**Hand-over after visit: walking robot for a fly laboratory**

The customer is a university neuromechanics laboratory that builds and repairs its own research machines. It needs a tethered six-legged walking robot with the proportions of a fruit fly, to try nerve-like leg control under real loads. It wants two a year.

The fly fixes the skeleton:
- There are 22 driven axes. Each leg has hip lift, femur twist and knee; the front legs add hip swing and hip twist.
- Segment lengths to the foot tip, in mm: front 54.5 (from the twist drive's output face), 28, 80, 77.8, 69.6; middle 28, 100.4, 97.9, 100; hind 28, 100.4, 97.9, 120.
- The femur's twist axis rises 23 degrees from the segment before it. The last segment bends outward 43 degrees.
- Middle and hind hips are 102 mm apart across the body, front hips 144 mm. Hind hips lie 80 mm behind the middle ones and 5 mm lower; front hips lie 112 mm ahead and 64 mm higher.
- Middle and hind lift axes run fore and aft, front end down 21 and 38 degrees.

Targets:
- Walk at 60 mm/s for 40 s in every two minutes, all afternoon, on a level indoor track 700 mm wide.
- Weigh at most 5 kg, and hang from one cord within 10 degrees of level.
- Keep the centre of mass between middle and hind hips, with at least 8 mm of fore-and-aft trim.
- Brackets survive upright foot loads of 30 N front, 22 N middle and 20 N hind.
- Give three strain channels per leg, on the two segments beyond the hip lift.
- Run from the lab's 12 V, 40 A bench supply, whose lead ends in an Anderson Powerpole 15/45 pair, and from a laptop with two USB ports.
- Let a student change a leg with hand tools.

Parts should cost no more than 12,000 dollars a robot. The maker is a small plastics prototyping shop with no milling machine and one technician for assembly.

The designer's answer:

**1. The middle hip sets the drive size**

With three feet down, the middle foot on one side bears about half of the robot. The 22 N foot load therefore allows 44 N, or 4.5 kg, and I aim below that rather than at 5 kg. In mid-stance the foot stands about 115 mm outboard of the hip, so hip lift needs up to 22 x 0.115 = 2.5 N m.

I put one bought smart servo on each axis. Motors in the body with cords to the knees would lighten the legs, but the cords would have to cross a twisting joint, and one technician would have to rig them.

- **All small servos (MX-28, 2.5 N m stall):** no margin at the middle hip.
- **All large servos (MX-64, 6 N m):** sixteen more at 54 g extra each add 0.86 kg. The 4.2 kg robot becomes 5.06 kg, over the limit, and costs more.
- **Chosen:** six MX-64 at hip lift and sixteen MX-28 elsewhere.

Estimated walking peaks, still to be tested:

| Axis | Need (N m) | Stall (N m) |
|---|---|---|
| Hip lift, front / middle / hind | 0.6 / 2.15 / 1.7 | 6.0 |
| Femur twist, front / middle / hind | 0.4 / 1.5 / 1.0 | 2.5 |
| Knees, hip swing, hip twist | up to 0.4 | 2.5 |

**2. Walking heats the drives, so the robot lies down between runs**

I take a fifth of stall as the lasting torque: 0.5 and 1.2 N m. The hind femur twist works at an estimated 0.71 N m rms in the walk.

Standing through the pause would still ask about 0.47 N m of it. Over 40 s of walking and 80 s of standing that is √((40 x 0.71² + 80 x 0.47²)/120) = 0.56 N m, which is too much. Brakes would add mass and cost.

So the four middle and hind hip servos lean 37 degrees, with their tails down and inward. The feet spread, the body sinks on to those tails, and the drives switch off. Rising and sinking add about 7.6 (N m)² s, which gives √((40 x 0.71² + 7.6)/120) = 0.48 N m.

The gait keeps the feet close under the knees, because a short lever relieves hip lift and femur twist.

**3. Ten drives in front need a counterweight**

The front legs hold ten of the 22 servos. With a 1 kg weight at the rear, the centre of mass lies about 44 mm ahead of the thorax's rear edge, between the hind hips at 6 and the middle hips at 86. Without the weight it would move to (4.2 x 44 + 1 x 125)/3.2 = 97 mm, ahead of the middle hips.

I use a bought hooked laboratory weight, 50 mm across, in a cradle on the abdomen. It slides 42 mm, which trims the centre of mass by 42 x 1/4.2 = 10 mm. A printed strap clamps it. The strap's feet close a 0.8 mm gap and then stop, which limits the squeeze.

**4. Nineteen printed shapes, two robots a year**

A robot has 40 printed pieces in 19 shapes. Moulds would never pay, and milled aluminium would have to be bought out. All are printed in PA12 powder, which needs no supports, so clips, hollows and slanted seats cost no extra work. In return, hollows must open outward to release powder, pockets need 0.1 to 0.2 mm a side, and M3 and M4 threads go into brass inserts.

The thorax is a 6 mm plate with a keel 10 mm wide and 12 mm deep. At the 72 mm neck the keel raises the second moment from 1,300 to 10,300 mm⁴, eight times, where the front legs hang out ahead.

The shins are 14 mm square. The hind foot can stand 203 mm from its knee, so 20 N could give 4.1 N m, although the knee servo yields at 2.5, and 4,100/457 = 9 MPa. Front and middle shins come to the same.

**5. Joints that come apart without stripping the servo**

At hip lift and knee the leg stands square to the shaft and tips it, so each is a fork held by the horn on one side and a ball-bearing idler on the other. The cheeks cover only half of each disc and are notched, so a fork slides over a finished servo and takes three screws a side.

Three screws must hold the torque by friction. Nylon in the grip would creep, so each screw clamps a brass sleeve set in the cheek. At friction 0.2:
- Hip lift: 3 x 1,100 N x 0.2 x 11 mm = 7.3 N m, against 6.
- Knee: 3 x 700 N x 0.2 x 8 mm = 3.4 N m, against 2.5.

Hip swing, hip twist and femur twist hang on the horn alone, with all eight screws. This keeps the hips compact, but it loads the servos' output bearings, and I treat these servos as wear parts. Their life isn't shown: the tipping load must be set against the maker's limit before release, and a second bearing added where it is over.

**6. Feet that grip and can be replaced**

Each foot is a printed core with a 2 mm silicone skin moulded on. An M4 stud screws it into the leg, so a worn foot comes off by hand.

**7. Strain where the leg bends**

Two gauges sit on the trochanter's web beside the horn and one on the femur's back. Each is a half bridge with two grids at right angles, so the nylon's swelling with heat cancels. Six amplifier boards sit over the front hips and on the abdomen and feed one reader board, which uses the second USB port.

**8. More stall current than the supply can give**

All servos stalled would draw 16 x 1.4 + 6 x 4.1 = 47 A, against 40 A. A 30 A main fuse protects the feed. A stalled front leg draws 9.7 A and any other 6.9 A, so each leg needs a 10 A fuse; these aren't in the power board's model yet.

The servo plugs carry 3 A. Each leg's trunk therefore parts at a splice: both sockets of the hip-lift servo share its 4.1 A, and femur twist and knee share a branch at 2.8 A. Leads run outside in slack loops, held by printed clips. Where a web would cover a plug, it has a 14 mm opening for a finger.

**Making**
- PA12 powder printing: all brackets, body pieces and foot cores.
- Silicone moulding: six foot skins on their cores.
- Circuit boards: one power, one reader and six amplifier boards.
- Bought: servos, idlers, weight, bus converter, connectors, fuses, gauges and fasteners.

**Assembly and service**
1. Melt in the inserts and sleeves.
2. Screw each trochanter to its twist servo from inside the fork, while a driver still reaches.
3. Add femur, knee servo, tibia and foot; bond the gauges.
4. Build each leg on to its hip servo and seat or mount, then screw it to the thorax.
5. Add abdomen, lifting arch and boards.
6. Clamp the weight at the trim wanted.
7. Fit converter, inlet, fuse and USB socket; plug in and clip the leads.

To change a leg, take out the six fork screws, free its servo plug and gauge leads, and slide the fork off.

**Check against the brief**
- **22 axes and the fly's lengths:** met.
- **60 mm/s:** 85 mm in 1.2 s of stance is 71 mm/s; slip to be tested.
- **40 s in two minutes:** 0.48 N m against 0.5 at the hind femur twist, by estimate, which is too close to count as met. The middle femur twist peaks higher, so its rms must be worked out too, and the step shortened if it passes 0.5; then to be tested on all drives for an afternoon.
- **700 mm track:** met; the widest pose, lying down, spans about 590 mm.
- **5 kg:** 4.2 kg by estimate; to be weighed.
- **Hanging level:** to be tested, at both ends of the weight's travel. An upright arch on the same feet would stand about 15 mm behind the estimated centre of mass with the weight fully forward, and tip the robot more than 10 degrees. The arch's crown therefore leans 10 mm forward over its feet, to the middle of the trim. It stands about 80 mm above the centre of mass by estimate, and the signal leads pass under it. The 5 mm left either way tips the robot about 4 degrees, or 7 if the cord sits at the edge of the 10 mm wide crown. The shift from limp legs has still to be added.
- **Centre of mass and trim:** trim met, 10 mm; position to be checked by balancing.
- **Foot loads:** shins at 9 MPa, against about 45 MPa strength for printed PA12; forks, seats and hips to be calculated at their weakest sections, then tested. With 30 N on a front foot 85 mm ahead of its hip, the swing servo yields (2.55 N m against 2.5); to hold that load, the foot must land nearer its hip. An MX-64 there would overload the leg's 10 A plug and its 3 A branch.
- **Strain channels:** met, 18.
- **Supply and laptop:** connections met; walking current is about 7 A by estimate.
- **Leg change with hand tools:** to be tested; six screws hold a leg, but a key's reach between the middle and hind hips must be tried.
- **Cost:** not costed. Mixed servo sizes, printed brackets and a stock weight serve it, but servos, printing and boards must be priced and summed before an order.

**Weak spots still open:** there are no brakes or hard stops, so the robot sinks if power fails. The laboratory must be asked whether it may, and the brackets need printed stops. Middle and hind knees come within about 3 mm of each other, and the controller must keep them apart; their paths need more room. On three feet the centre of mass comes within about 21 mm of the edge of support, a margin to be recalculated for the weight's whole travel.

design.py (build123d, millimetres) builds the pieces and their assembly, and ends with product, the parts list, where each made piece names the folder of its shop programs. Its other words: bodies: what moves as one, the first standing still; joins: how the copies of a body hold; joints: a tree, each at 0 in the pose drawn; flexible: thin and springy; cables: drawn only; order: each copy with the way it comes from, and how far; show: about six seconds of the product at work; yearly: how many are made in a year; spec: the ratings, loads, sizes and flows of such a product; drives: what moves each axis; tools: tool points with their payload; balances: it walks, flies, swims or balances. Part 1 of 3:

FILE: design.py
"""Instrumented build: a tethered six-legged model of a fruit fly with 22 servo axes."""

from collections import defaultdict
from math import atan2, cos, degrees, radians, sin, sqrt, tan
from typing import NamedTuple

from build123d import *


# ---------------------------------------------------------------- servos
class Servo(NamedTuple):
    """Dynamixel sizes. Origin on the output axis at mid-thickness, horn toward +z, tail toward -y."""
    name: str
    half: float  # half the width over the flanges
    waist: float  # half the width of the gear case
    nose: float  # axis to the near end
    rump: float  # axis to the far end of the gear case
    tail: float  # axis to the far end of the flanges
    flange: float  # mid-plane to the flanges' outer faces
    face: float  # mid-plane to the case's faces
    row: float  # x of the side holes
    holes: tuple  # y of the side holes
    tail_hole: tuple  # x and y of the tail holes
    port: float  # y of the two bus sockets
    disc_d: float  # horn and idler
    disc_t: float
    horn: float  # mid-plane to the outer face of horn and idler
    pcd: float
    thread: float
    pitch: float
    boss_d: float  # the horn's centre boss and the idler's cap


MX28 = Servo("MX-28", 17.8, 12, 12, 32.8, 38.6, 15.5, 17.75, 15, (4, -13, -30), (8.5, -35.8), -22, 22, 3, 21, 16, 2, 0.4, 8)
MX64 = Servo("MX-64", 20.1, 14.3, 13, 42.3, 48.1, 17, 20.5, 17.3, (4, -18, -40), (11, -45.3), -30, 28, 4, 24.75, 22, 2.5, 0.45, 10)
FLANGE_T, FLANGE_RIB, FLANGE_CORNER = 2.5, 2.2, 5
NUT_SLOT, NUT_H = 5.1, 2  # the slot holds an M2.5 nut against turning
SHAFT_D, SHAFT_DEPTH = 6, 6  # output spline
BOSS_H = 1.5
POST_H, BUSH_D, IDLER_TAP = 2, 4.4, 8  # the idler's post on the back, and the brass M3 bush in it
BOLT_NOTCH, BOLT_HEAD = 5, (3.8, 1.6)  # the case bolts stand in the corners of the back cover
SEAM, SEAM_Z = 0.3, 6  # between the case's three shells
PORT_Z = -8  # the bus sockets stand on this level, open toward the horn
BUS_SOCKET, BUS_PITCH = (9.9, 4.9, 5.9), 2.5  # Molex SPOX 5267, three pins
LEG_SOCKET, LEG_PITCH, LEG_PIN_HOLE = (11.8, 8.5, 9.4), 3.96, 1.7  # JST VH, three pins
SIGNAL_SOCKET, SIGNAL_PITCH = (11.9, 4.5, 6), 2  # JST PH, five pins
CONVERTER_SOCKET, CONVERTER_PLUG = (10, 3.8, 6), (9.5, 3.8, 6.5)  # JST B3B-EH-A and EHR-3, three pins: the U2D2's TTL port
EH_WALL, EH_GAP, EH_MATED = 0.5, 8, 8.1  # the shroud, the opening in its side that keys the plug, and the height of both together
SOCKET_WALL, SOCKET_FLOOR, PLUG_PROUD = 0.7, 1, 1.4
PLUG_GRIP = 0.04  # a plug is so much thicker than its socket is wide

# ---------------------------------------------------------------- skeleton
TROCHANTER, COXA = 27.97, 54.5
FEMUR = {"F": 80.0, "M": 100.4, "H": 100.4}
TIBIA = {"F": 77.84, "M": 97.85, "H": 97.85}
TARSUS = {"F": 69.6, "M": 100.0, "H": 120.0}
KINK = 23  # the femur's axis rises from the trochanter's line
TARSUS_BEND = 43
ROOT_SPAN = 102.1
ROOT = {"M": (86, -35, 21), "H": (6, -40, 38)}  # CTr centre x and z below the thorax's top, and the pitch of its axis
ROOT_LEAN = 37  # the root servos lean outward, so that their tails point down and inward
HIP_X, HIP_Y, HIP_Z = 198, 72, 29  # where ThC1 and ThC3 cross

# The stance: height and nose-up pitch of the thorax, then ThC1, ThC3 (front legs only), CTr, TrF, FTi.
# The left middle foot stands back and the left hind foot wide, so that either tripod can bear the robot alone
BODY_HEIGHT, BODY_PITCH = 171, 5
STANCE = {
    "RF": (15, 40, -13.3, -16, -16), "LF": (17, 43, -14.1, -21, -9),
    "RM": (27.7, -8, -6), "LM": (22.5, 13, -8),
    "RH": (8.6, 23, -32), "LH": (0, 31, 12),
}

# ---------------------------------------------------------------- printed brackets
WALL = 3
ROOM = 0.2  # between a bracket and a servo's case
TAB_PLAY = 0.1  # between a tab and the flange that it is screwed to
TAB_MARGIN = 4  # beyond the outer screws of a tab
LEAD_IN = 0.4
CLEAR = {2: 2.3, 2.5: 2.8, 3: 3.4}  # clearance holes
PILOT_PLAY = 0.3  # a bracket centres on a horn's boss
HEAD_ROOM = 5.3  # round an M2.5 head or an M2 washer
HORN_HOLES = range(0, 360, 45)
FINGER_W, FINGER_DEPTH = 14, 12  # a finger's way to a bus plug that lies behind a bracket's web
FORK_CHEEK = 4  # trochanter
FORK_HALF, EAR = 16, 4.5
FORK_THROAT = 20.4  # from the CTr axis to the back of the web
FORK_GROOVE = [(23.8, -FORK_HALF), (22.2, -7), (22.2, 0), (28.7, FORK_HALF)]  # 0.5 clear of the servo's flanges through the range
FORK_SCREWS = (-90, 0, 90)  # the cheeks cover half of horn and idler
# Under its washer each of these screws clamps a knurled brass sleeve, melted into the cheek on a jig's pin, so no nylon lies in the grip.
# M2.5 at 0.55 N m gives 1100 N and M2 at 0.28 N m gives 700 N. At friction 0.2 the three on the horn hold 7.3 N m at CTr (stall 6)
# and 3.4 N m at the knee (stall 2.5); at stall a sleeve presses on its nylon with 11 MPa
SLEEVE = {2.5: (4, 2.7, FORK_CHEEK), 2: (3.5, 2.2, WALL)}  # outside, bore, length
KNEE_HALF, KNEE_YOKE, KNEE_YOKE_T = 11.5, 20.5, 7.5
KNEE_TAPER = (12, 37)  # between these the fork narrows to the shin
FEMUR_BASE_T, FEMUR_ROOT_W, FEMUR_KNEE_W, FEMUR_EDGE = 5, 24, 29, 1.5
SHIN, SHIN_BEND_R, SHIN_STRAIGHT = 14, 12, 7  # square section, outer radius of the bend, square run after it
LUG_W, LUG_L, LUG_H = 6, 5, 4.5
FOOT_D, FOOT_L, FOOT_SKIN = 15, 15.5, 2
STUD_D, STUD_L, STUD_OUT = 4, 14, 6  # the foot unscrews from the tarsus
HIP_WEB, HIP_BOSS = 5, 1
MOUNT_TAPER = 2  # a hip mount narrows by so much a side toward its foot, where the coxa's servo swings past
COXA_HALF, COXA_BOSS = 16, 1.5

# ---------------------------------------------------------------- leads and what holds them
BUS_WIRE, TRUNK_WIRE, SIGNAL_WIRE, GAUGE_WIRE, SUPPLY_WIRE, USB_WIRE = 1.3, 2.1, 1, 1.2, 4.2, 3
CLIP_L, CLIP_RIB, CLIP_LIP, CLIP_FLOOR = 4, 1, 0.2, 0.2  # combs that the wires are pressed into
SPLICE_D, SPLICE_L = 8, 18  # the sleeve in which a leg's trunk branches
SPLICE_CLIP_L, SPLICE_CLIP_T, SPLICE_BARB, SPLICE_OUT = 6, 1.5, 0.4, 6  # SPLICE_OUT: from the bracket's face to the sleeve's axis
COXA_CLIP_Z, COXA_COMB_FLOOR = 49, 3  # the comb lifts its wires over the screw heads
EDGE_CLIPS = {"M": (102, 58), "H": (22, -24)}  # x of a leg's splice and of its gauge comb on the body's edge
TRUNK_COMB = (146, 26, 60)  # x, y and turn of a front trunk's comb on the thorax's neck
GAUGE_SIZE, GAUGE_Y, GAUGE_Z = (9, 5, 0.2), 23, -2
GAUGE_TAIL, FEMUR_GAUGE = 10, 22  # from a gauge back to its clip; up the femur's back to the gauge

# ---------------------------------------------------------------- body
PLATE_T = 6
ABDOMEN_HALF = 50
KEEL_W, KEEL_H, KEEL_RAMP = 10, 12, 30  # between the leg seats
THORAX_HALF = 43
THORAX_PLAN = [(0, ABDOMEN_HALF), (44, ABDOMEN_HALF), (52, THORAX_HALF), (126, THORAX_HALF), (138, 36), (152, 36), (160, 42), (210, 42)]  # x and half width
NECK_SEAM, NECK_HOLE = (135, 0.8, 0.4), (131, 25, 2.5)  # x, width and depth of the seam across the neck; x, y and size of the two holes behind it
SEAT_INSET, SEAT_SCREW_Y = 9, (31, 14)  # screws of the leg seats
SEAT_CHEEK, SEAT_ROOF = 6, 10  # a seat is hollow toward the keel
MOUNT_SCREWS = [(x, y) for x in (-27, 2) for y in (-11, 11)]  # about the ThC1 servo's centre
ABDOMEN_L, LAP_L, LAP_BACK, LAP_T = 171, 43, 3, 3.5
LAP_SCREWS = [(x, side * y) for x, y in ((9, 44), (29, 44), (6, 15)) for side in (1, -1)]
WINDOW_HALF, WINDOW = 15, (-162, -36)
SLOT_Y, SLOT = 34.5, (-161, -18)
BALLAST_D, BALLAST_L, BALLAST_X = 50, 67, -125  # it slides 3 back and 39 forward, which trims the centre of mass over 10
BALLAST_Z = sqrt((BALLAST_D / 2) ** 2 - WINDOW_HALF**2) - 2  # it lies in a seat along the window's edges
STRAP_T, STRAP_FOOT_T = 5, 6
# The strap's feet stand off the abdomen until their bolts draw them down on it. That stop ends the squeeze at 140 N on the weight
# and 12 MPa in the nylon, however hard the key is turned
STRAP_DRAW = 0.8
PAD, PAD_T = 10, 4  # the width of strap and arch; the arch's feet
PIN_D, PIN_L, PIN_OUT, PIN_PLAY = 3, 6, 2, 0.1  # a dowel in the strap's crown keeps the weight from sliding endwise
SPOT_D, SPOT_DEPTH = 3.2, 3  # for the dowel, which stays off its floor; drilled by hand into the bought weight at fitting
ARCH_X, ARCH_R, ARCH_H, ARCH_SCREW_Y = 38, 22, 60, 28
ARCH_LEAN = 10  # from the arch's screws forward to its crown, which stands over the middle of the trim
INSERT_HOLE = {3: 4, 4: 5}  # for heat-set brass inserts

# ---------------------------------------------------------------- boards
BOARD_T = 1.6
AMP_SIZE, AMP_HOLES = (46, 30), [(-19.5, 10.5), (-19.5, -10.5), (19.5, -10.5)]
AMP_CHANNELS, TRIMMER_Y, GAUGE_TERMINAL_Y, AMP_SOCKET = (-10.5, 0, 10.5), 11.3, -10.5, (19.5, 5, 90)
AMP_POST_D, AMP_POST_H, AMP_PILOT, AMP_HOLE_D = 5, 3, 1.8, 2.5  # for ST2.2 screws
AMP_PLACES = {"RM": (-19, -25, 90), "LM": (-19, 25, 90), "RH": (-58, -41, 0), "LH": (-58, 41, 180)}  # x, y, turn; the ballast slides between the hind pair
AMP_DECK_X, DECK_T = -14, 2.5  # over the ThC1 servos
POWER_SIZE, POWER_AT, POWER_LIFT = (68, 44), (91, -23), 4
POWER_HOLES = [(x, y) for x in (-30, 30) for y in (-16, 17)]
LEG_SOCKETS = {side + pair: (x, y, turn) for side, y, turn in (("R", -16, 0), ("L", 16, 180)) for pair, x in (("H", -9), ("M", 4.5), ("F", 18))}
DATA_SOCKET, POWER_TERMINAL, POWER_PITCH = (29, 0.5, 90), (-24, 0.5), 10.16
TERMINAL_SIZE, TERMINAL_WIRE_Z = (18.4, 2 * POWER_PITCH, 29.3), 8  # two poles for 16 mm2, 76 A each
TERMINAL_SHOULDER, TERMINAL_CROWN = 17, 10  # above this height it tapers to this depth
TERMINAL_PINS, TERMINAL_PIN_HOLE = (-2.54, 2.54), 1.8  # two solder pins a pole
READER_SIZE, READER_AT, READER_LIFT = (70, 50), (83, 25), 8
READER_HOLES = [(-31, 14), (31, 14), (31, -20), (-31, -1)]
SIGNAL_SOCKETS = {"LH": (-22.5, 13, 90), "RH": (-17, -1, 0), "LM": (-3, -1, 0), "RM": (11, -1, 0), "RF": (25, -1, 0), "LF": (22.5, 13, 90)}
READER_MODULE = (-10, -14.5)
CONVERTER_SIZE, CONVERTER_AT = (48, 18, 15), (-113, -51)  # Robotis U2D2
STOP_T, STOP_H = 2.5, 3  # the ends of the converter's shelf
TIE_W, TIE_T, TIE_SLOT = 2.5, 1, (3.2, 1.8)
INLET_SIZE, INLET_PITCH = (24.6, 15.8, 7.9), 7.9
INLET_OUT, INLET_KEY, INLET_KEY_D = 10, 14.7, 2.4  # its nose overhangs the abdomen; from the nose to its retaining hole and side grooves
INLET_CHEEK = (12, 3)  # two cheeks with a rib in each groove take the plug's push and pull
HOLDER_SIZE, HOLDER_AT = (26, 18, 12), (17, -29, 11.5)  # the main fuse's in-line holder lies on its side, the fuse facing outward
HOLDER_BACK, HOLDER_NECK, HOLDER_TAB, HOLDER_EYE = 5, (7, 3), (9, 9, 3), 9.5  # behind its leads; their necks; its tab, and from the leads to the eye
FUSE_SIZE, FUSE_BLADE, FUSE_PITCH, FUSE_SUNK = (19.1, 12.3, 5.1), (5.2, 6.5, 0.65), 9.3, 5.5  # ISO 8820-3 type C (ATO)
USB_SIZE = (24, 16, 8)
PANEL_Y, PANEL_T = 35, 4  # inlet and USB socket lie so far to each side; the socket is screwed by its ears to two posts
PANEL_W, PANEL_PITCH, PANEL_EAR, PANEL_THREAD = 29, 22, 4, 2.5

BOTTOM = (Align.CENTER, Align.CENTER, Align.MIN)
TOP = (Align.CENTER, Align.CENTER, Align.MAX)


def servo_plane(origin, horn, nose):
    """Where a servo lies: its centre, and the ways that its horn and its nose point."""
    return Plane(origin, x_dir=Vector(nose).cross(Vector(horn)), z_dir=horn)


def mirrored(half):
    """A closed outline from its half on the +y side."""
    return [*half, *[(x, -y) for x, y in reversed(half)]]


def outline(points):
    with BuildSketch() as sketch:
        with BuildLine():
            Polyline(*points, close=True)
        make_face()
    return sketch.sketch


def bore(plane, points, d, depth=None):
    """Holes square to a plane: right through, or so deep under it."""
    with BuildSketch(plane) as sketch:
        with Locations(*points):
            Circle(d / 2)
    extrude(sketch.sketch, amount=-depth if depth else 300, both=not depth, mode=Mode.SUBTRACT)


# ================================================================ bought servos
def flange_holes(s):
    return [(side * x, y) for side in (1, -1) for x, y in [*((s.row, y) for y in s.holes), s.tail_hole]]


def disc_holes(s, angles=HORN_HOLES):
    return [(s.pcd / 2 * cos(radians(a)), s.pcd / 2 * sin(radians(a))) for a in angles]


def servo_case(s):
    """The case holds the coreless motor, four spur stages, two output bearings, the magnetic encoder and the driver"""
    inner = s.flange - FLANGE_T - FLANGE_RIB
    rim = [(s.waist - 1, s.nose), (s.half, s.nose - FLANGE_CORNER), (s.half, FLANGE_CORNER - s.tail), (s.half - FLANGE_CORNER, -s.tail)]
    with BuildPart() as case:
        with BuildSketch():
            with Locations((0, (s.nose - s.rump) / 2)):
                gear_case = Rectangle(2 * s.waist, s.nose + s.rump)
            chamfer(gear_case.vertices(), 1)
        extrude(amount=s.face, both=True)
        chamfer(case.edges().filter_by(Plane.XY), 0.6)
        with BuildSketch(Plane.XY.offset(SEAM_Z), Plane.XY.offset(-SEAM_Z)):
            with Locations((0, (s.nose - s.rump) / 2 + 2)):
                Rectangle(2 * s.half, s.nose + s.rump)
            with Locations((0, (s.nose - s.rump) / 2)):
                Rectangle(2 * (s.waist - SEAM), s.nose + s.rump - 2 * SEAM, mode=Mode.SUBTRACT)
        extrude(amount=SEAM / 2, both=True, mode=Mode.SUBTRACT)
        for side in (1, -1):
            extrude(Pos(Z=side * inner) * outline([*rim, *[(-x, y) for x, y in reversed(rim)]]), amount=s.flange - inner, dir=(0, 0, side))
        # socket shrouds, and the slotted pad on the tail
        with Locations((0, s.port, -inner)):
            Box(2 * (s.waist + BUS_SOCKET[1] + 0.5), BUS_SOCKET[0] + 1, inner + PORT_Z, align=BOTTOM)
        with Locations((0, -s.rump, 0)):
            Box(2 * s.waist - 5, 6, 2 * inner - 4)
        with Locations(*[(2, -s.rump - 2, z) for z in (-3.5, 3.5)]):
            Box(s.waist + 3, 4, 2, mode=Mode.SUBTRACT)
        # nut slots behind the flanges
        for side in (1, -1):
            with BuildSketch(Plane.XY.offset(side * (s.flange - FLANGE_T))):
                with Locations(*[(k * (s.waist + 4), y) for k in (1, -1) for y in s.holes]):
                    Rectangle(8, NUT_SLOT)
                with Locations(*[(k * s.tail_hole[0], -s.rump - 4) for k in (1, -1)]):
                    Rectangle(NUT_SLOT, 8)
            extrude(amount=-side * (FLANGE_RIB + 1), mode=Mode.SUBTRACT)
            bore(Plane.XY.offset(side * s.flange) if side > 0 else Plane.YX.offset(s.flange), [p[::side] for p in flange_holes(s)], 2.7, FLANGE_T)
        # output bore, idler post in its recess, lamp window, label recess and the four case bolts
        bore(Plane.XY.offset(s.face), [(0, 0)], SHAFT_D + 0.1, SHAFT_DEPTH)
        with Locations((0, 0, -s.face)):
            Cylinder(6.5, 0.6, align=BOTTOM, mode=Mode.SUBTRACT)
            with Locations((0, s.port / 2)):
                Box(3.5, 1.5, 0.6, align=BOTTOM, mode=Mode.SUBTRACT)
            with Locations((0, s.port)):
                Box(14, 10, 0.3, align=BOTTOM, mode=Mode.SUBTRACT)
        with Locations((0, 0, -s.face - POST_H)):
            Cylinder(SHAFT_D / 2, 2 * POST_H, align=BOTTOM)
            Cylinder(BUSH_D / 2, IDLER_TAP, align=BOTTOM, mode=Mode.SUBTRACT)
        inset = BOLT_NOTCH / 2
        with Locations(*[(side * (s.waist - inset), y, -s.flange) for side in (1, -1) for y in (s.nose - inset, inset - s.rump)]):
            Box(BOLT_NOTCH, BOLT_NOTCH, s.face - s.flange, align=TOP, mode=Mode.SUBTRACT)
            Cylinder(BOLT_HEAD[0] / 2, BOLT_HEAD[1], align=TOP)
            with Locations((0, 0, -BOLT_HEAD[1])):
                Box(2.2, 0.6, 0.8, align=BOTTOM, mode=Mode.SUBTRACT)
                Box(0.6, 2.2, 0.8, align=BOTTOM, mode=Mode.SUBTRACT)
    return case.part


def servo_horn(s):
    """Horn and output shaft, with the centre screw in its boss."""
    with BuildPart() as horn:
        with Locations((0, 0, s.horn)):
            Cylinder(s.disc_d / 2, s.disc_t, align=TOP)
            Cylinder(s.boss_d / 2, BOSS_H, align=BOTTOM)
            Cylinder(SHAFT_D / 2, s.horn - s.face + SHAFT_DEPTH - 0.1, align=TOP)
        chamfer(horn.edges().group_by(Axis.Z)[-1], LEAD_IN)
        bore(Plane.XY, disc_holes(s), s.thread)
        with BuildSketch(Plane.XY.offset(s.horn + BOSS_H)):
            RegularPolygon(1, 6, major_radius=False)
        extrude(amount=-1.5, mode=Mode.SUBTRACT)
    return horn.part


def idler_disc(s):
    """The idler's disc with the outer ring of its ball bearing."""
    with BuildPart() as disc:
        with Locations((0, 0, -s.horn)):
            Cylinder(s.disc_d / 2, s.disc_t, align=BOTTOM)
        bore(Plane.XY, disc_holes(s), s.thread)
        bore(Plane.XY, [(0, 0)], SHAFT_D + 0.1)
    return disc.part


def idler_hub(s):
    """The idler's cap and sleeve with the inner ring of its ball bearing."""
    with BuildPart() as hub:
        with Locations((0, 0, -s.horn - 0.1)):
            Cylinder(SHAFT_D / 2, s.horn - s.face - POST_H + 0.1, align=BOTTOM)
            Cylinder(s.boss_d / 2, BOSS_H - 0.1, align=TOP)
        chamfer(hub.edges().group_by(Axis.Z)[0], LEAD_IN)
        bore(Plane.XY, [(0, 0)], 3.2)
    return hub.part


def make_mx28_case():
    return servo_case(MX28)


def make_mx64_case():
    return servo_case(MX64)


def make_mx28_horn():
    return servo_horn(MX28)


def make_mx64_horn():
    return servo_horn(MX64)


def make_mx28_idler():
    return idler_disc(MX28)


def make_mx64_idler():
    return idler_disc(MX64)


def make_mx28_idler_hub():
    return idler_hub(MX28)


def make_mx64_idler_hub():
    return idler_hub(MX64)


def plug_section(size, grip=0):
    """A plug seen along its pins, with the groove that keys it."""
    length, width, _ = size
    with BuildSketch(Plane.XY.offset(SOCKET_FLOOR)) as section:
        Rectangle(length - 2 * SOCKET_WALL, width - 2 * SOCKET_WALL + grip)
        with Locations((1, width / 2 - SOCKET_WALL)):
            Rectangle(1, 1, mode=Mode.SUBTRACT)
    return section.sketch


def make_socket(size):
    with BuildPart() as socket:
        Box(*size, align=BOTTOM)
        extrude(plug_section(size), amount=size[2], mode=Mode.SUBTRACT)
    return socket.part


def make_plug(size):
    with BuildPart() as plug:
        extrude(plug_section(size, PLUG_GRIP), amount=size[2] + PLUG_PROUD - SOCKET_FLOOR)
    return plug.part


def eh_section(grip=0):
    """A JST EH plug seen along its pins, with the rib that fills the shroud's open side."""
    length, width, _ = CONVERTER_SOCKET
    with BuildSketch(Plane.XY.offset(EH_MATED - CONVERTER_PLUG[2])) as section:
        Rectangle(length - 2 * EH_WALL + grip, width - 2 * EH_WALL + grip)
        Rectangle(EH_GAP, width / 2, align=(Align.CENTER, Align.MIN))
    return section.sketch


def make_converter_socket():
    with BuildPart() as socket:
        Box(*CONVERTER_SOCKET, align=BOTTOM)
        extrude(eh_section(), amount=CONVERTER_PLUG[2], mode=Mode.SUBTRACT)
    return socket.part


def make_converter_plug():
    with BuildPart() as plug:
        extrude(eh_section(PLUG_GRIP), amount=CONVERTER_PLUG[2])
        with Locations((0, 0, EH_MATED)):
            Box(*CONVERTER_PLUG[:2], EH_MATED - CONVERTER_SOCKET[2], align=TOP)
    return plug.part


# ================================================================ leg brackets
def clevis(reach, edge, s, web=WALL):
    """A U that takes a servo's two flanges: its tabs reach in to x = reach, its web clears x = edge."""
    inner = s.flange + TAB_PLAY
    return outline(mirrored([(edge + ROOM + web, inner + WALL), (reach + ROOM, inner + WALL), (reach + ROOM, inner + LEAD_IN), (reach + ROOM + LEAD_IN, inner), (edge + ROOM, inner)]))


def side_clevis(at, s, holes, web=WALL, nose=None):
    """Adds a clevis on the +x side of the servo that lies at a plane, over the given side holes."""
    start = nose or max(holes) + TAB_MARGIN
    extrude(at.location * Plane.XZ.offset(-start).location * clevis(s.waist, s.half, s, web), amount=start - min(holes) + TAB_MARGIN, dir=-at.y_dir)


def finger_way(at, s, depth):
    """Opens the web on the +x side of the servo that lies at a plane, from its tail to beyond the bus socket."""
    with Locations(at):
        with Locations((s.half, s.port + BUS_SOCKET[0] / 2 + 2)):
            Box(depth, s.tail, FINGER_W, align=(Align.MIN, Align.MAX, Align.CENTER), mode=Mode.SUBTRACT)


def comb(at, d, count=1, floor=CLIP_FLOOR):
    """Adds a comb on a frame's xy plane. Its wires run along x, side by side, and are pressed in past its lips."""
    pitch, axis = d + CLIP_RIB, floor + d / 2
    with BuildSketch(at * Plane.YZ.location) as section:
        with Locations((0, -0.5)):
            Rectangle(count * pitch + CLIP_RIB, 0.5 + floor + d + 0.5, align=(Align.CENTER, Align.MIN))
        with Locations(*[((k - (count - 1) / 2) * pitch, axis) for k in range(count)]):
            Circle(d / 2, mode=Mode.SUBTRACT)
            Rectangle(d - 2 * CLIP_LIP, 2 * d, align=(Align.CENTER, Align.MIN), mode=Mode.SUBTRACT)
    extrude(section.sketch, amount=CLIP_L / 2, both=True)


def splice_clip(at):
    """Adds a spring clip on a frame's xy plane, for a sleeve that lies along x."""
    with BuildSketch(at * Plane.YZ.location) as section:
        Rectangle(PLATE_T, SPLICE_OUT)
        with Locations((0, SPLICE_OUT)):
            Circle(SPLICE_D / 2 + SPLICE_CLIP_T)
            Circle(SPLICE_D / 2, mode=Mode.SUBTRACT)
            Rectangle(SPLICE_D - 2 * SPLICE_BARB, SPLICE_D, align=(Align.CENTER, Align.MIN), mode=Mode.SUBTRACT)
        with Locations((0, SPLICE_OUT + SPLICE_D / 2 - 1)):
            Rectangle(2 * SPLICE_D, SPLICE_D, align=(Align.CENTER, Align.MIN), mode=Mode.SUBTRACT)
        with Locations((0, -0.5)):
            Rectangle(2 * PLATE_T, PLATE_T, align=(Align.CENTER, Align.MAX), mode=Mode.SUBTRACT)
    extrude(section.sketch, amount=SPLICE_CLIP_L / 2, both=True)


def horn_seat(plane, thickness):
    """Pilot and screw holes for an MX-28 horn on a plane's upper side; the heads sink to leave a grip of WALL."""
    holes, pilot = disc_holes(MX28), MX28.boss_d + PILOT_PLAY
    bore(plane, [(0, 0)], pilot, thickness)
    bore(plane, holes, CLEAR[2], thickness)
    with Locations(plane):
        Cone(pilot / 2, pilot / 2 + LEAD_IN, LEAD_IN, align=TOP, mode=Mode.SUBTRACT)
    if thickness > WALL:
        bore(plane.offset(-WALL), holes, HEAD_ROOM, thickness - WALL)


def fork_mouth(s, throat):
    """Half of a fork's inside: a lead-in, the face that lies on the horn, and a gusset beyond the horn's rim"""
    inner = s.horn + TAB_PLAY
    return [(-EAR, inner + LEAD_IN), (LEAD_IN - EAR, inner), (s.disc_d / 2 + 0.5, inner), (throat, s.face + 0.6)]


def fork_eyes(s, half):
    """Opens both cheeks of a fork about Y: a notch that slides over the bosses, and three seats for the screws' sleeves."""
    r = (s.boss_d + PILOT_PLAY) / 2
    with BuildSketch(Plane.XZ) as notch:
        Circle(r)
        add(outline(mirrored([(0, r), (1.5 - EAR, r), (-EAR, r + 1)])))
    extrude(notch.sketch, amount=half, both=True, mode=Mode.SUBTRACT)
    bore(Plane.XZ, disc_holes(s, FORK_SCREWS), SLEEVE[s.thread][0])


TRF_HORN = Plane((TROCHANTER, 0, 0), x_dir=(0, 1, 0), z_dir=(cos(radians(KINK)), 0, sin(radians(KINK))))


def web_gauge(side):
    """A gauge's seat on the trochanter's web, beside the horn; its lead arrives along x"""
    return TRF_HORN.location * Pos(side * GAUGE_Y, GAUGE_Z) * Rot(0, 0, -90)


def make_trochanter():
    """Origin on the CTr axis, x along the trochanter."""
    outer = MX64.horn + TAB_PLAY + FORK_CHEEK
    slope = tan(radians(KINK))
    web_top = MX28.disc_d / 2 * cos(radians(KINK))
    web = [(TROCHANTER + FORK_HALF * slope, -FORK_HALF), (TROCHANTER - web_top * slope, web_top)]
    with BuildPart() as fork:
        with BuildSketch(Plane.XZ) as side:
            add(outline([(-EAR, -FORK_HALF), *web, (8, FORK_HALF), (-EAR, FORK_HALF)]))
            fillet(side.vertices().group_by(Axis.X)[0], 3)
            fillet(side.vertices().group_by(Axis.Y)[-1].sort_by(Axis.X)[-1], 15)
        extrude(amount=outer, both=True)
        extrude(outline(mirrored(fork_mouth(MX64, FORK_THROAT))), amount=FORK_HALF, both=True, mode=Mode.SUBTRACT)
        # the web is a wedge, with two grooves for the servo's flanges
        groove, rim = outline([(0, -FORK_HALF), *FORK_GROOVE, (0, FORK_HALF)]), FLANGE_T + FLANGE_RIB
        for k in (1, -1):
            extrude(Plane.XZ.offset(k * (MX64.flange - rim / 2)) * groove, amount=rim / 2 + 0.6, both=True, mode=Mode.SUBTRACT)
        fork_eyes(MX64, outer)
        horn_seat(TRF_HORN, TROCHANTER - FORK_THROAT + WALL + 2)
        for k in (1, -1):
            comb(web_gauge(k) * Pos(-GAUGE_TAIL, 0), GAUGE_WIRE)
    return fork.part


FEMUR_ROOT_HOLES, FEMUR_KNEE_HOLES = MX28.holes[:2], MX28.holes[1:]
FEMUR_BASE = MX28.horn + MX28.flange


def femur_gauge(length):
    """The gauge's seat on a femur's back; its lead arrives along x"""
    rise = -sum(FEMUR_KNEE_HOLES) / 2 - sum(FEMUR_ROOT_HOLES) / 2
    run = length - MX28.half - ROOM - WALL - FEMUR_BASE - FEMUR_BASE_T
    return Pos(FEMUR_BASE + FEMUR_BASE_T, 0, FEMUR_ROOT_HOLES[0] + TAB_MARGIN) * Rot(0, -degrees(atan2(rise, run)), 0) * Pos(FEMUR_GAUGE, 0)


def femur(length):
    """Origin on the TrF horn's face, x along the femur, z toward the knee servo's tail."""
    knee = servo_plane((length, 0, 0), (0, -1, 0), (0, 0, -1))
    root_x, knee_x = FEMUR_BASE + FEMUR_BASE_T, length - MX28.half - ROOM - WALL
    depth = FEMUR_ROOT_HOLES[0] - FEMUR_ROOT_HOLES[1] + 2 * TAB_MARGIN
    root_z, knee_z = sum(FEMUR_ROOT_HOLES) / 2, -sum(FEMUR_KNEE_HOLES) / 2
    screws = [(side * MX28.row, z) for side in (1, -1) for z in FEMUR_ROOT_HOLES]
    with BuildPart() as link:
        for x, z, width in ((root_x, root_z, FEMUR_ROOT_W), (knee_x, knee_z, FEMUR_KNEE_W)):
            with BuildSketch(Plane.YZ.offset(x)):
                with Locations((0, z)):
                    RectangleRounded(width, depth, FEMUR_EDGE)
        loft()
        bore(Plane.YZ.offset(knee_x), screws, HEAD_ROOM, knee_x - root_x)
        # the base bridges the TrF servo's back, which pilots it
        with BuildSketch(Plane.YZ.offset(FEMUR_BASE)):
            with Locations((0, root_z)):
                RectangleRounded(2 * MX28.half + 1, depth, 2)
        extrude(amount=FEMUR_BASE_T)
        channel, floor = MX28.waist + ROOM, MX28.horn + MX28.face + ROOM
        extrude(outline(mirrored([(FEMUR_BASE, channel + LEAD_IN), (FEMUR_BASE + LEAD_IN, channel), (floor, channel)])), amount=depth, both=True, mode=Mode.SUBTRACT)
        bore(Plane.ZY.offset(-floor), [(0, 0)], SHAFT_D + 2 * ROOM, POST_H)  # for the servo's idler post
        bore(Plane.YZ.offset(root_x), screws, CLEAR[2.5], FEMUR_BASE_T)
        side_clevis(knee, MX28, FEMUR_KNEE_HOLES)
        bore(knee, [(MX28.row, y) for y in FEMUR_KNEE_HOLES], CLEAR[2.5])
        # a scoop in the underside lays the knee's plug open
        web, roof = length - MX28.half, -MX28.port + BUS_SOCKET[0] / 2 + 1
        scoop = [(web, roof), (web - WALL, roof), (web - FINGER_DEPTH, roof - FINGER_DEPTH), (web - FINGER_DEPTH, -MX28.nose), (web, -MX28.nose)]
        extrude(Plane.XZ * outline(scoop), amount=FINGER_W / 2, both=True, mode=Mode.SUBTRACT)
        comb(femur_gauge(length) * Pos(-GAUGE_TAIL, 0), GAUGE_WIRE)
    return link.part


def make_short_femur():
    return femur(FEMUR["F"])


def make_long_femur():
    return femur(FEMUR["M"])


def tibia(pair):
    """Knee fork, tibia and tarsus in one. Origin on the FTi axis, x along the tibia; the tarsus bends toward +z."""
    length, half = TIBIA[pair], SHIN / 2
    outer, yoke = MX28.horn + TAB_PLAY + WALL, KNEE_YOKE + KNEE_YOKE_T
    way = Vector(cos(radians(TARSUS_BEND)), 0, sin(radians(TARSUS_BEND)))
    tarsus = Plane((length, 0, 0), x_dir=(0, 1, 0), z_dir=way)
    mitre = half * tan(radians(TARSUS_BEND / 2))
    ends = [tarsus.from_local_coords((0, side * half, SHIN_STRAIGHT)) for side in (-1, 1)]
    sole = tarsus.offset(TARSUS[pair] - FOOT_L)
    with BuildPart() as link:
        # knee fork
        with BuildSketch() as plan:
            add(outline(mirrored([(KNEE_TAPER[1], half), (yoke, half), (yoke, outer - 6), (KNEE_YOKE, outer), (-EAR, outer), *fork_mouth(MX28, KNEE_YOKE)])))
            fillet([v for v in plan.vertices() if v.X == yoke and abs(v.Y) == half], 4)
        extrude(amount=KNEE_HALF, both=True)
        with BuildSketch(Plane.XZ) as side:
            add(outline(mirrored([(-EAR, KNEE_HALF), (KNEE_TAPER[0], KNEE_HALF), (KNEE_TAPER[1], half)])))
            fillet(side.vertices().group_by(Axis.X)[0], 3)
        extrude(amount=outer, both=True, mode=Mode.INTERSECT)
        fork_eyes(MX28, outer)
        # square shin with its bend
        with BuildSketch(Plane.XZ) as shin:
            add(outline([(yoke, -half), (length + mitre, -half), *[(p.X, p.Z) for p in ends], (length - mitre, half), (yoke, half)]))
            fillet(shin.vertices().sort_by_distance((length + mitre, -half, 0))[0], SHIN_BEND_R)
        extrude(amount=half, both=True)
        # the tarsus runs from square to round
        square = Wire.make_polygon([tarsus.from_local_coords((u * half, v * half, SHIN_STRAIGHT)) for u, v in ((1, 1), (-1, 1), (-1, -1), (1, -1))])
        circle = Wire([Edge.make_circle(FOOT_D / 2, sole, angle, angle + 90) for angle in (45, 135, 225, 315)])
        add(Solid.make_loft([square, circle]))
        # lug in the crook of the bend
        with Locations(tarsus):
            with Locations((0, half + LUG_H / 2 - 1, mitre + 0.5)):
                Box(LUG_W, LUG_H + 2, LUG_L)
        bore(Plane(tarsus.from_local_coords((0, half + LUG_H / 2, mitre + 0.5 + LUG_L / 2)), z_dir=way), [(0, 0)], 2, 3)
        bore(sole, [(0, 0)], INSERT_HOLE[4], 8)
    return link.part


def make_front_tibia():
    return tibia("F")


def make_middle_tibia():
    return tibia("M")


def make_hind_tibia():
    return tibia("H")


def make_foot_core():
    """Origin on the tarsus's end face, z toward the tip. The groove keys the silicone"""
    r = FOOT_D / 2 - FOOT_SKIN
    with BuildPart() as core:
        Cylinder(r, FOOT_L - FOOT_D / 2, align=BOTTOM)
        with Locations((0, 0, FOOT_L - FOOT_D / 2)):
            Sphere(r, arc_size1=0, align=BOTTOM)
        with Locations((0, 0, 4)):
            Torus(r + 0.4, 1.1, mode=Mode.SUBTRACT)
        Cylinder(STUD_D / 2 + 0.05, STUD_L - STUD_OUT, align=BOTTOM, mode=Mode.SUBTRACT)
    return core.part


def make_foot_dome():
    """The outside of the foot, which is also the room in its mould."""
    with BuildPart() as dome:
        Cylinder(FOOT_D / 2, FOOT_L - FOOT_D / 2, align=BOTTOM)
        with Locations((0, 0, FOOT_L - FOOT_D / 2)):
            Sphere(FOOT_D / 2, arc_size1=0, align=BOTTOM)
    return dome.part


def make_foot_skin():
    dome, core = make_foot_dome(), make_foot_core()
    with BuildPart() as skin:
        add(dome)
        add(core, mode=Mode.SUBTRACT)
        Cylinder(STUD_D / 2 + 0.5, STUD_L - STUD_OUT, align=BOTTOM, mode=Mode.SUBTRACT)
    return skin.part


HIP_HOLES = MX28.holes[::2]
HIP_REACH = MX28.half + ROOM + HIP_WEB + HIP_BOSS  # from the ThC3 axis to the ThC1 horn
HIP_SERVO_Y = HIP_Y - HIP_REACH - MX28.horn


def make_hip_link():
    """In the frame of the ThC3 servo, whose +x side it holds."""
    horn = Plane.YZ.offset(HIP_REACH)
    with BuildPart() as link:
        side_clevis(Plane.XY, MX28, HIP_HOLES, HIP_WEB, MX28.nose)
        fillet(link.edges().filter_by(Axis.Y).group_by(Axis.X)[-1], 2)
        with Locations(horn):
            Cylinder(MX28.disc_d / 2, HIP_BOSS, align=TOP)
        bore(Plane.XY, [(MX28.row, y) for y in HIP_HOLES], CLEAR[2.5])
        horn_seat(horn, HIP_WEB + HIP_BOSS)
        finger_way(Plane.XY, MX28, ROOM + HIP_WEB)
    return link.part


COXA_SPLICE = Plane((COXA_HALF, 0, COXA_CLIP_Z), x_dir=(0, 1, 0), z_dir=(1, 0, 0)).location


def coxa_comb(side):
    return Plane((0, side * (MX64.flange + TAB_PLAY + WALL), COXA_CLIP_Z), x_dir=(1, 0, 0), z_dir=(0, side, 0)).location


def make_coxa():
    """Origin on the CTr axis, z up along ThC3; it holds the MX-64 by its tail."""
    web = COXA - COXA_BOSS - MX64.tail - ROOM
    with BuildPart() as coxa:
        extrude(Plane.ZY * clevis(MX64.rump, MX64.tail, MX64, web), amount=COXA_HALF, both=True)
        chamfer(coxa.edges().filter_by(Axis.X).group_by(Axis.Z)[-1], 1.5)
        with Locations((0, 0, COXA)):
            Cylinder(MX28.disc_d / 2, COXA_BOSS, align=TOP)
        bore(Plane.XZ, [(side * MX64.tail_hole[0], -MX64.tail_hole[1]) for side in (1, -1)], CLEAR[2.5])
        horn_seat(Plane.XY.offset(COXA), web + COXA_BOSS)
        splice_clip(COXA_SPLICE)
        for side in (1, -1):
            comb(coxa_comb(side), GAUGE_WIRE, 3, COXA_COMB_FLOOR)
    return coxa.part


def make_hip_mount():
    """Origin on the thorax under the ThC1 servo's centre; the same piece serves both sides."""
    servo = servo_plane((0, 0, HIP_Z), (0, -1, 0), (1, 0, 0))
    web, half = HIP_Z - MX28.half - ROOM, MX28.flange + TAB_PLAY + WALL
    with BuildPart() as mount:
        side_clevis(servo, MX28, HIP_HOLES, web)
        for k in (1, -1):
            extrude(Plane.YZ * outline([(k * (half - MOUNT_TAPER), 0), (k * half, 0), (k * half, web)]), amount=MX28.tail, both=True, mode=Mode.SUBTRACT)
        bore(servo, [(MX28.row, y) for y in HIP_HOLES], CLEAR[2.5])
        finger_way(servo, MX28, HIP_Z)
        with Locations(*MOUNT_SCREWS):
            Cylinder(INSERT_HOLE[3] / 2, 8, align=BOTTOM, mode=Mode.SUBTRACT)
    return mount.part


def amp_posts(at):
    """Adds the three posts of an amplifier board on a plane."""
    with Locations(at):
        with Locations(*AMP_HOLES):
            Cylinder(AMP_POST_D / 2, AMP_POST_H, align=BOTTOM)
    bore(Plane(at).offset(AMP_POST_H), AMP_HOLES, AMP_PILOT, AMP_POST_H + DECK_T + 0.5)


DECK_TOP = MX28.half + ROOM + DECK_T
DECK_AMP = Pos(AMP_DECK_X, 0, DECK_TOP) * Rot(0, 0, 180)


def make_deck():
    """A saddle for one amplifier board. Origin at the ThC1 servo's centre."""
    servo = servo_plane((0, 0, 0), (0, 1, 0), (1, 0, 0))
    with BuildPart() as deck:
        side_clevis(servo, MX28, HIP_HOLES, DECK_T)
        with Locations((AMP_DECK_X, 0, DECK_TOP)):
            Box(AMP_SIZE[0] + 1, 2 * (MX28.flange + TAB_PLAY + WALL), DECK_T, align=TOP)
        bore(servo, [(MX28.row, y) for y in HIP_HOLES], CLEAR[2.5])
        amp_posts(DECK_AMP)
    return deck.part


# ================================================================ body
SEAT_HOLES = MX64.holes[::2]


def root_frame(pair, side):
    """A middle or hind leg's root on the thorax: x square to the servo and outward, y the CTr axis, z toward the servo's nose."""
    x, z, pitch = ROOT[pair]
    return Pos(x, side * ROOT_SPAN / 2, z) * Rot(0, pitch, 0) * Rot(0, 0, side * 90) * Rot(0, ROOT_LEAN, 0)


def seat_screws(pair, side):
    x, z, pitch = ROOT[pair]
    middle = x + (-PLATE_T - 4 - z) * tan(radians(pitch))
    reach = (MX64.flange + WALL) / cos(radians(pitch)) - SEAT_INSET
    return [(middle - reach, side * SEAT_SCREW_Y[0]), (middle + reach, side * SEAT_SCREW_Y[0]), (middle, side * SEAT_SCREW_Y[1])]


def leg_seat(pair, side):
    """A wedge under the thorax that holds the CTr servo at the fly's mean hip angles. In the thorax's coordinates."""
    root = root_frame(pair, side)
    servo = Plane(root * servo_plane((0, 0, 0), (0, 1, 0), (0, 0, 1)).location)
    web = MX64.half + ROOM
    low, high = SEAT_HOLES[1] - TAB_MARGIN, SEAT_HOLES[0] + TAB_MARGIN
    rise = 100 * Vector(sin(radians(ROOT_LEAN)), cos(radians(ROOT_LEAN)))
    foot = [Vector(web + WALL, low), Vector(web, low), Vector(web, high)]
    room = [Vector(web + WALL + 1, low - 1), Vector(web + WALL + 1, high - WALL - 2)]
    with BuildPart() as hollow:
        extrude(servo * outline([*room, room[1] + rise, room[0] + rise]), amount=MX64.flange + TAB_PLAY + WALL - SEAT_CHEEK, both=True)
        split(bisect_by=Plane.XY.offset(-PLATE_T - SEAT_ROOF), keep=Keep.BOTTOM)
    with BuildPart() as seat:
        side_clevis(servo, MX64, SEAT_HOLES)
        extrude(servo * outline([*foot, foot[2] + rise, foot[0] + rise]), amount=MX64.flange + TAB_PLAY + WALL, both=True)
        split(bisect_by=Plane.XY.offset(-PLATE_T), keep=Keep.BOTTOM)
        add(hollow.part, mode=Mode.SUBTRACT)
        finger_way(servo, MX64, FINGER_DEPTH)
        bore(servo, [(MX64.row, y) for y in SEAT_HOLES], CLEAR[2.5])
        bore(Plane.XY.offset(-PLATE_T), seat_screws(pair, side), INSERT_HOLE[3], 7)
    return seat.part


def make_left_middle_seat():
    return leg_seat("M", 1)


def make_right_middle_seat():
    return leg_seat("M", -1)


def make_left_hind_seat():
    return leg_seat("H", 1)


def make_right_hind_seat():
    return leg_seat("H", -1)


def shifted(points, by):
    return [(x + by[0], y + by[1]) for x, y in points]


def on_edge(pair, side, x):
    """A frame on the body's edge above a middle or hind leg: x forward, z outward."""
    return Plane((x, side * (THORAX_HALF if pair == "M" else ABDOMEN_HALF), -PLATE_T / 2), x_dir=(1, 0, 0), z_dir=(0, side, 0)).location


def trunk_comb(side):
    x, y, turn = TRUNK_COMB
    return Pos(x, side * y) * Rot(0, 0, side * turn)


ARCH_SCREWS = [(ARCH_X, side * ARCH_SCREW_Y) for side in (1, -1)]
BOARD_SCREWS = shifted(POWER_HOLES, POWER_AT) + shifted(READER_HOLES, READER_AT)
MOUNT_HOLES = [p for side in (1, -1) for p in shifted(MOUNT_SCREWS, (HIP_X, side * HIP_SERVO_Y))]


def make_thorax():
    """Origin at the middle of the top face's rear edge."""
    with BuildPart() as thorax:
        with BuildSketch() as plan:
            add(outline(mirrored(THORAX_PLAN)))
            fillet([v for v in plan.vertices() if v.X > 0], 4)
        extrude(amount=-PLATE_T)
        nose, keel = THORAX_PLAN[-1][0], -PLATE_T - KEEL_H
        extrude(Plane.XZ * outline([(0, -PLATE_T), (KEEL_RAMP, keel), (nose - KEEL_RAMP, keel), (nose, -PLATE_T)]), amount=KEEL_W / 2, both=True)
        with Locations(*[p for pair in ROOT for side in (1, -1) for p in seat_screws(pair, side)]):
            CounterSinkHole(CLEAR[3] / 2, 3.45, counter_sink_angle=90)
        bore(Plane.XY, MOUNT_HOLES, CLEAR[3])
        with Locations((NECK_SEAM[0], 0)):
            Box(NECK_SEAM[1], 2 * THORAX_HALF, NECK_SEAM[2], align=TOP, mode=Mode.SUBTRACT)
        bore(Plane.XY, [(NECK_HOLE[0], side * NECK_HOLE[1]) for side in (1, -1)], NECK_HOLE[2])
        bore(Plane.XY, LAP_SCREWS + ARCH_SCREWS + BOARD_SCREWS, INSERT_HOLE[3])
        for side in (1, -1):
            for pair, (x, _) in EDGE_CLIPS.items():
                splice_clip(on_edge(pair, side, x))
            comb(on_edge("M", side, EDGE_CLIPS["M"][1]), GAUGE_WIRE, 3)
            comb(trunk_comb(side), TRUNK_WIRE, 3)
    return thorax.part

def make_abdomen():
    """In the thorax's coordinates: it butts against the thorax and laps over it."""
    length, width, _ = CONVERTER_SIZE
    outer_posts = [p for x, y, turn in AMP_PLACES.values() for hole in AMP_HOLES if abs((p := (Pos(x, y) * Rot(0, 0, turn) * Pos(*hole)).position).Y) > ABDOMEN_HALF]
    with BuildPart() as abdomen:
        with BuildSketch() as plan:
            with Locations((-ABDOMEN_L / 2, 0)):
                Rectangle(ABDOMEN_L, 2 * ABDOMEN_HALF)
            fillet(plan.vertices().group_by(Axis.X)[0], ABDOMEN_HALF - PANEL_Y - PANEL_W / 2)
            with Locations((sum(WINDOW) / 2, 0)):
                Rectangle(WINDOW[1] - WINDOW[0], 2 * WINDOW_HALF, mode=Mode.SUBTRACT)
            with Locations(*[(sum(SLOT) / 2, side * SLOT_Y) for side in (1, -1)]):
                SlotCenterToCenter(SLOT[1] - SLOT[0], CLEAR[3], mode=Mode.SUBTRACT)
            # ears under the hind boards' outer posts, and the converter's shelf with the slot for its tie
            with Locations(*outer_posts):
                SlotOverall(2 * AMP_POST_D, AMP_POST_D + 1, rotation=90)
            with Locations(CONVERTER_AT):
                Rectangle(length + 2 * (ROOM + STOP_T), width)
                with Locations((0, (width + TIE_SLOT[1]) / 2)):
                    Rectangle(*TIE_SLOT, mode=Mode.SUBTRACT)
        extrude(amount=-PLATE_T)
        with Locations(*shifted([(k * (length / 2 + ROOM + STOP_T / 2), 0) for k in (1, -1)], CONVERTER_AT)):
            Box(STOP_T, width, STOP_H, align=BOTTOM)
        # posts for the USB socket, and cheeks for the supply inlet
        with Locations((PANEL_T / 2 - ABDOMEN_L, PANEL_Y)):
            Box(PANEL_T, PANEL_W, USB_SIZE[2], align=BOTTOM)
            Box(PANEL_T, USB_SIZE[1] + 2 * ROOM, USB_SIZE[2], align=BOTTOM, mode=Mode.SUBTRACT)
        bore(Plane.YZ.offset(PANEL_T - ABDOMEN_L), [(PANEL_Y + k * PANEL_PITCH / 2, USB_SIZE[2] / 2) for k in (1, -1)], CLEAR[PANEL_THREAD], PANEL_T)
        key = (INLET_KEY - INLET_OUT - ABDOMEN_L, -PANEL_Y)
        with BuildSketch():
            with Locations((INLET_CHEEK[0] / 2 - ABDOMEN_L, -PANEL_Y)):
                Rectangle(INLET_CHEEK[0], INLET_SIZE[1] + 2 * (ROOM + INLET_CHEEK[1]))
                Rectangle(INLET_CHEEK[0], INLET_SIZE[1] + 2 * ROOM, mode=Mode.SUBTRACT)
            with Locations(*shifted([(0, k * (INLET_SIZE[1] + ROOM) / 2) for k in (1, -1)], key)):
                Circle((INLET_KEY_D - ROOM) / 2)
        extrude(amount=INLET_SIZE[2])
        bore(Plane.XY, [key], AMP_PILOT)
        for side in (1, -1):
            comb(on_edge("H", side, EDGE_CLIPS["H"][1]), GAUGE_WIRE, 3)
        with Locations(((LAP_L - LAP_BACK) / 2, 0, 0)):
            Box(LAP_L + LAP_BACK, 2 * ABDOMEN_HALF, LAP_T, align=BOTTOM)
        # a plinth lifts the fuse holder over the gauge leads, and two lips keep its tab from turning
        plinth = HOLDER_TAB[0] + 2 * (ROOM + STOP_T)
        with Locations(HOLDER_AT):
            with Locations((0, HOLDER_BACK + HOLDER_TAB[1])):
                Box(plinth, HOLDER_SIZE[1] + HOLDER_TAB[1] - WALL, HOLDER_AT[2], align=(Align.CENTER, Align.MAX, Align.MAX))
                Box(plinth, HOLDER_TAB[1] - ROOM, HOLDER_TAB[2], align=(Align.CENTER, Align.MAX, Align.MIN))
                Box(HOLDER_TAB[0] + 2 * ROOM, HOLDER_TAB[1], HOLDER_TAB[2], align=(Align.CENTER, Align.MAX, Align.MIN), mode=Mode.SUBTRACT)
        bore(Plane(HOLDER_AT), [(0, HOLDER_EYE)], INSERT_HOLE[3], 7)
        with BuildSketch(Plane.YZ.offset(WINDOW[0])):
            with Locations((0, BALLAST_Z)):
                Circle(BALLAST_D / 2)
        extrude(amount=WINDOW[1] - WINDOW[0], mode=Mode.SUBTRACT)
        bore(Plane.XY, LAP_SCREWS + ARCH_SCREWS, CLEAR[3])
        for x, y, turn in AMP_PLACES.values():
            amp_posts(Pos(x, y) * Rot(0, 0, turn))
    return abdomen.part


def make_ballast_strap():
    """A saddle that lies on the weight's upper half. The bolts in its two feet draw it down, and the weight into the abdomen's seat."""
    inner, leg_h = BALLAST_D / 2, BALLAST_Z - STRAP_DRAW
    with BuildPart() as saddle:
        with BuildSketch(Plane.YZ.shift_origin((0, 0, STRAP_DRAW))) as section:
            Rectangle(2 * SLOT_Y + PAD, STRAP_FOOT_T, align=(Align.CENTER, Align.MIN))
            for r, mode in ((inner + STRAP_T, Mode.ADD), (inner, Mode.SUBTRACT)):
                Rectangle(2 * r, leg_h, align=(Align.CENTER, Align.MIN), mode=mode)
                with BuildLine(mode=Mode.PRIVATE) as crown:
                    ThreePointArc((r, leg_h), (0, leg_h + r), (-r, leg_h))
                    Line((-r, leg_h), (r, leg_h))
                make_face(crown.edges(), mode=mode)
            fillet([v for v in section.vertices() if abs(v.Y - STRAP_FOOT_T) < 0.01 and abs(v.X) < SLOT_Y], 1)
            chamfer([v for v in section.vertices() if abs(v.Y) < 0.01 and abs(v.X) < SLOT_Y], LEAD_IN)
        extrude(amount=PAD / 2, both=True)
        bore(Plane.XY, [(0, side * SLOT_Y) for side in (1, -1)], CLEAR[3])
        bore(Plane.XY, [(0, 0)], PIN_D + PIN_PLAY)
    return saddle.part


def make_arch():
    """The lifting loop, across y on two screwed feet. Two signal leads pass under its crown."""
    centre_z = ARCH_H - ARCH_R
    with BuildPart() as arch:
        with BuildSketch(Plane.YZ):
            Rectangle(2 * ARCH_SCREW_Y + PAD, PAD_T, align=(Align.CENTER, Align.MIN))
            for r, mode in ((ARCH_R, Mode.ADD), (ARCH_R - PAD_T, Mode.SUBTRACT)):
                Rectangle(2 * r, centre_z, align=(Align.CENTER, Align.MIN), mode=mode)
                with BuildLine(mode=Mode.PRIVATE) as crown:
                    ThreePointArc((r, centre_z), (0, centre_z + r), (-r, centre_z))
                    Line((-r, centre_z), (r, centre_z))
                make_face(crown.edges(), mode=mode)
        extrude(amount=2 * PAD, both=True)
        fillet([e for e in arch.edges().filter_by(Axis.X) if abs(e.center().Z - PAD_T) < 0.01 and abs(e.center().Y) < ARCH_SCREW_Y], 1.5)
        # seen from the side it rises clear of boards and leads before it leans forward; the heels behind the screws take the tipping
        low, high, front, back = centre_z + 2, centre_z + 14, ARCH_LEAN + PAD / 2, ARCH_LEAN - PAD / 2
        side = [(-PAD, -1), (PAD / 2, -1), (PAD / 2, low), (front, high), (front, ARCH_H + 1), (back, ARCH_H + 1), (back, high), (-PAD / 2, low), (-PAD, 2 * PAD_T)]
        extrude(Plane.XZ * outline(side), amount=ARCH_SCREW_Y + PAD, both=True, mode=Mode.INTERSECT)
        bore(Plane.XY, [(0, side * ARCH_SCREW_Y) for side in (1, -1)], CLEAR[3])
    return arch.part


HOOK_WIRE, HOOK_R, HOOK_STEM = 2.5, 5.5, 6


def make_ballast():
    """A laboratory weight with a hook in each end, along z about its middle."""
    with BuildPart() as weight:
        Cylinder(BALLAST_D / 2, BALLAST_L)
        chamfer(weight.edges().filter_by(GeomType.CIRCLE), 1)
        for end in (Plane.XY, Plane.YX):
            bore(end.offset(BALLAST_L / 2), [(0, 0)], HOOK_WIRE, HOOK_STEM)
        bore(Plane.ZX.offset(BALLAST_D / 2), [(0, 0)], SPOT_D, SPOT_DEPTH)
    return weight.part


def make_ballast_hook():
    with BuildPart() as hook:
        with Locations((0, 0, BALLAST_L / 2 - HOOK_STEM)):
            Cylinder(HOOK_WIRE / 2, HOOK_STEM + 3, align=BOTTOM)
        with BuildSketch(Plane.XY.offset(BALLAST_L / 2 + 3 + HOOK_R)):
            with Locations((0, HOOK_R)):
                Circle(HOOK_WIRE / 2)
        revolve(axis=Axis((0, 0, BALLAST_L / 2 + 3 + HOOK_R), (1, 0, 0)), revolution_arc=300)
    return hook.part


# ================================================================ electrics
def bare_board(size, holes, hole_d):
    with BuildPart() as board:
        with BuildSketch():
            Rectangle(*size)
            with Locations(*holes):
                Circle(hole_d / 2, mode=Mode.SUBTRACT)
        extrude(amount=BOARD_T)
    return board.part


def make_amplifier_board():
    return bare_board(AMP_SIZE, AMP_HOLES, AMP_HOLE_D)


def make_power_board():
    with BuildPart() as board:
        add(bare_board(POWER_SIZE, POWER_HOLES, 3.2))
        bore(Plane.XY, [(x + k * LEG_PITCH, y) for x, y, _ in LEG_SOCKETS.values() for k in (-1, 0, 1)], LEG_PIN_HOLE)
        bore(Plane.XY, shifted([(x, k * POWER_PITCH / 2) for x in TERMINAL_PINS for k in (1, -1)], POWER_TERMINAL), TERMINAL_PIN_HOLE)
    return board.part


def make_reader_board():
    return bare_board(READER_SIZE, READER_HOLES, 3.2)


def make_power_terminal():
    """Wires enter from -x; the clamping screws lie in wells on top."""
    depth, width, height = TERMINAL_SIZE
    poles = [k * POWER_PITCH / 2 for k in (1, -1)]
    side = [(depth / 2, 0), (depth / 2, TERMINAL_SHOULDER), (TERMINAL_CROWN / 2, height)]
    with BuildPart() as terminal:
        extrude(Plane.XZ * outline([*side, *[(-x, z) for x, z in reversed(side)]]), amount=width / 2, both=True)
        bore(Plane.XY.offset(height), [(0, y) for y in poles], 7, 5)
        with Locations(*[(0, y, height - 5) for y in poles]):
            Box(6, 1, 2, mode=Mode.SUBTRACT)
        with Locations(*[(-depth / 2, y, TERMINAL_WIRE_Z) for y in poles]):
            Box(6, 7, 9, mode=Mode.SUBTRACT)
    return terminal.part


def fuse_form(room=0, grip=0):
    """The fuse in its holder's frame: the body, and two blades that point to +y."""
    width, height, thick = FUSE_SIZE
    with BuildPart() as fuse:
        with Locations((0, HOLDER_BACK - HOLDER_SIZE[1] + FUSE_SUNK, HOLDER_SIZE[2] / 2)):
            Box(width + 2 * room, height, thick + 2 * room, align=(Align.CENTER, Align.MAX, Align.CENTER))
            with GridLocations(FUSE_PITCH, 0, 2, 1):
                Box(*FUSE_BLADE[:2], FUSE_BLADE[2] - grip, align=(Align.CENTER, Align.MIN, Align.CENTER))
    return fuse.part


def make_main_fuse():
    return fuse_form()


def make_fuse_holder():
    """Origin on the face that it lies on, under the middle of its leads, which run along x."""
    length, _, thick = HOLDER_SIZE
    pocket = fuse_form(ROOM, PLUG_GRIP)
    with BuildPart() as holder:
        with Locations((0, HOLDER_BACK)):
            Box(*HOLDER_SIZE, align=(Align.CENTER, Align.MAX, Align.MIN))
            fillet(holder.edges().filter_by(Axis.Y), 1.5)
            Box(*HOLDER_TAB, align=(Align.CENTER, Align.MIN, Align.MIN))
        with Locations((0, 0, thick / 2)):
            Cylinder(HOLDER_NECK[0] / 2, length + 2 * HOLDER_NECK[1], rotation=(0, 90, 0))
        bore(Plane.XY, [(0, HOLDER_EYE)], CLEAR[3])
        add(pocket, mode=Mode.SUBTRACT)
    return holder.part


def block(size, edge):
    with BuildPart() as body:
        Box(*size, align=BOTTOM)
        fillet(body.edges().filter_by(Axis.X), edge)
    return body.part


def make_converter():
    """Robotis U2D2: the JST EH bus socket faces forward, the micro USB socket rearward."""
    length, _, height = CONVERTER_SIZE
    with BuildPart() as case:
        add(block(CONVERTER_SIZE, 1.5))
        with Locations((length / 2, 0, height / 2)):
            Box(2 * CONVERTER_SOCKET[2], *CONVERTER_SOCKET[:2], mode=Mode.SUBTRACT)
        with Locations((-length / 2, 0, height / 2)):
            Box(10, 7.5, 2.5, mode=Mode.SUBTRACT)
    return case.part


def panel_body(size):
    """A panel connector along x, its mouth at x = 0, with two tapped ears behind the posts."""
    length, _, height = size
    with BuildPart() as body:
        with Locations((length / 2, 0)):
            add(block(size, 1))
        with BuildSketch(Plane.YZ.offset(PANEL_T)):
            with Locations((0, height / 2)):
                SlotOverall(PANEL_W, height - 1)
                with Locations(*[(k * PANEL_PITCH / 2, 0) for k in (1, -1)]):
                    Circle(PANEL_THREAD / 2, mode=Mode.SUBTRACT)
        extrude(amount=PANEL_EAR)
    return body.part


def make_supply_inlet():
    """Two Powerpole housings side by side along x, their noses at x = 0: each has a hood over its contact's tongue, and takes a lead at the back."""
    length, width, height = INLET_SIZE
    poles = [k * INLET_PITCH / 2 for k in (1, -1)]
    with BuildPart() as plug:
        with Locations((length / 2, 0)):
            add(block(INLET_SIZE, 0.5))
        with Locations(*[(0, y, height / 2) for y in poles]):
            Box(2 * INLET_PITCH, INLET_PITCH - 1.5, height / 2 - 0.8, align=BOTTOM, mode=Mode.SUBTRACT)
        bore(Plane.YZ.offset(length), [(y, height / 2) for y in poles], SUPPLY_WIRE + ROOM, 3)
        bore(Plane.XY, [(INLET_KEY, k * width / 2) for k in (1, 0, -1)], INLET_KEY_D)
    return plug.part


def make_usb_socket():
    """USB type C panel socket at the end of the reader's lead, open to the rear."""
    with BuildPart() as socket:
        add(panel_body(USB_SIZE))
        with BuildSketch(Plane.YZ):
            with Locations((0, USB_SIZE[2] / 2)):
                SlotOverall(8.4, 2.6)
        extrude(amount=6.5, mode=Mode.SUBTRACT)
    return socket.part
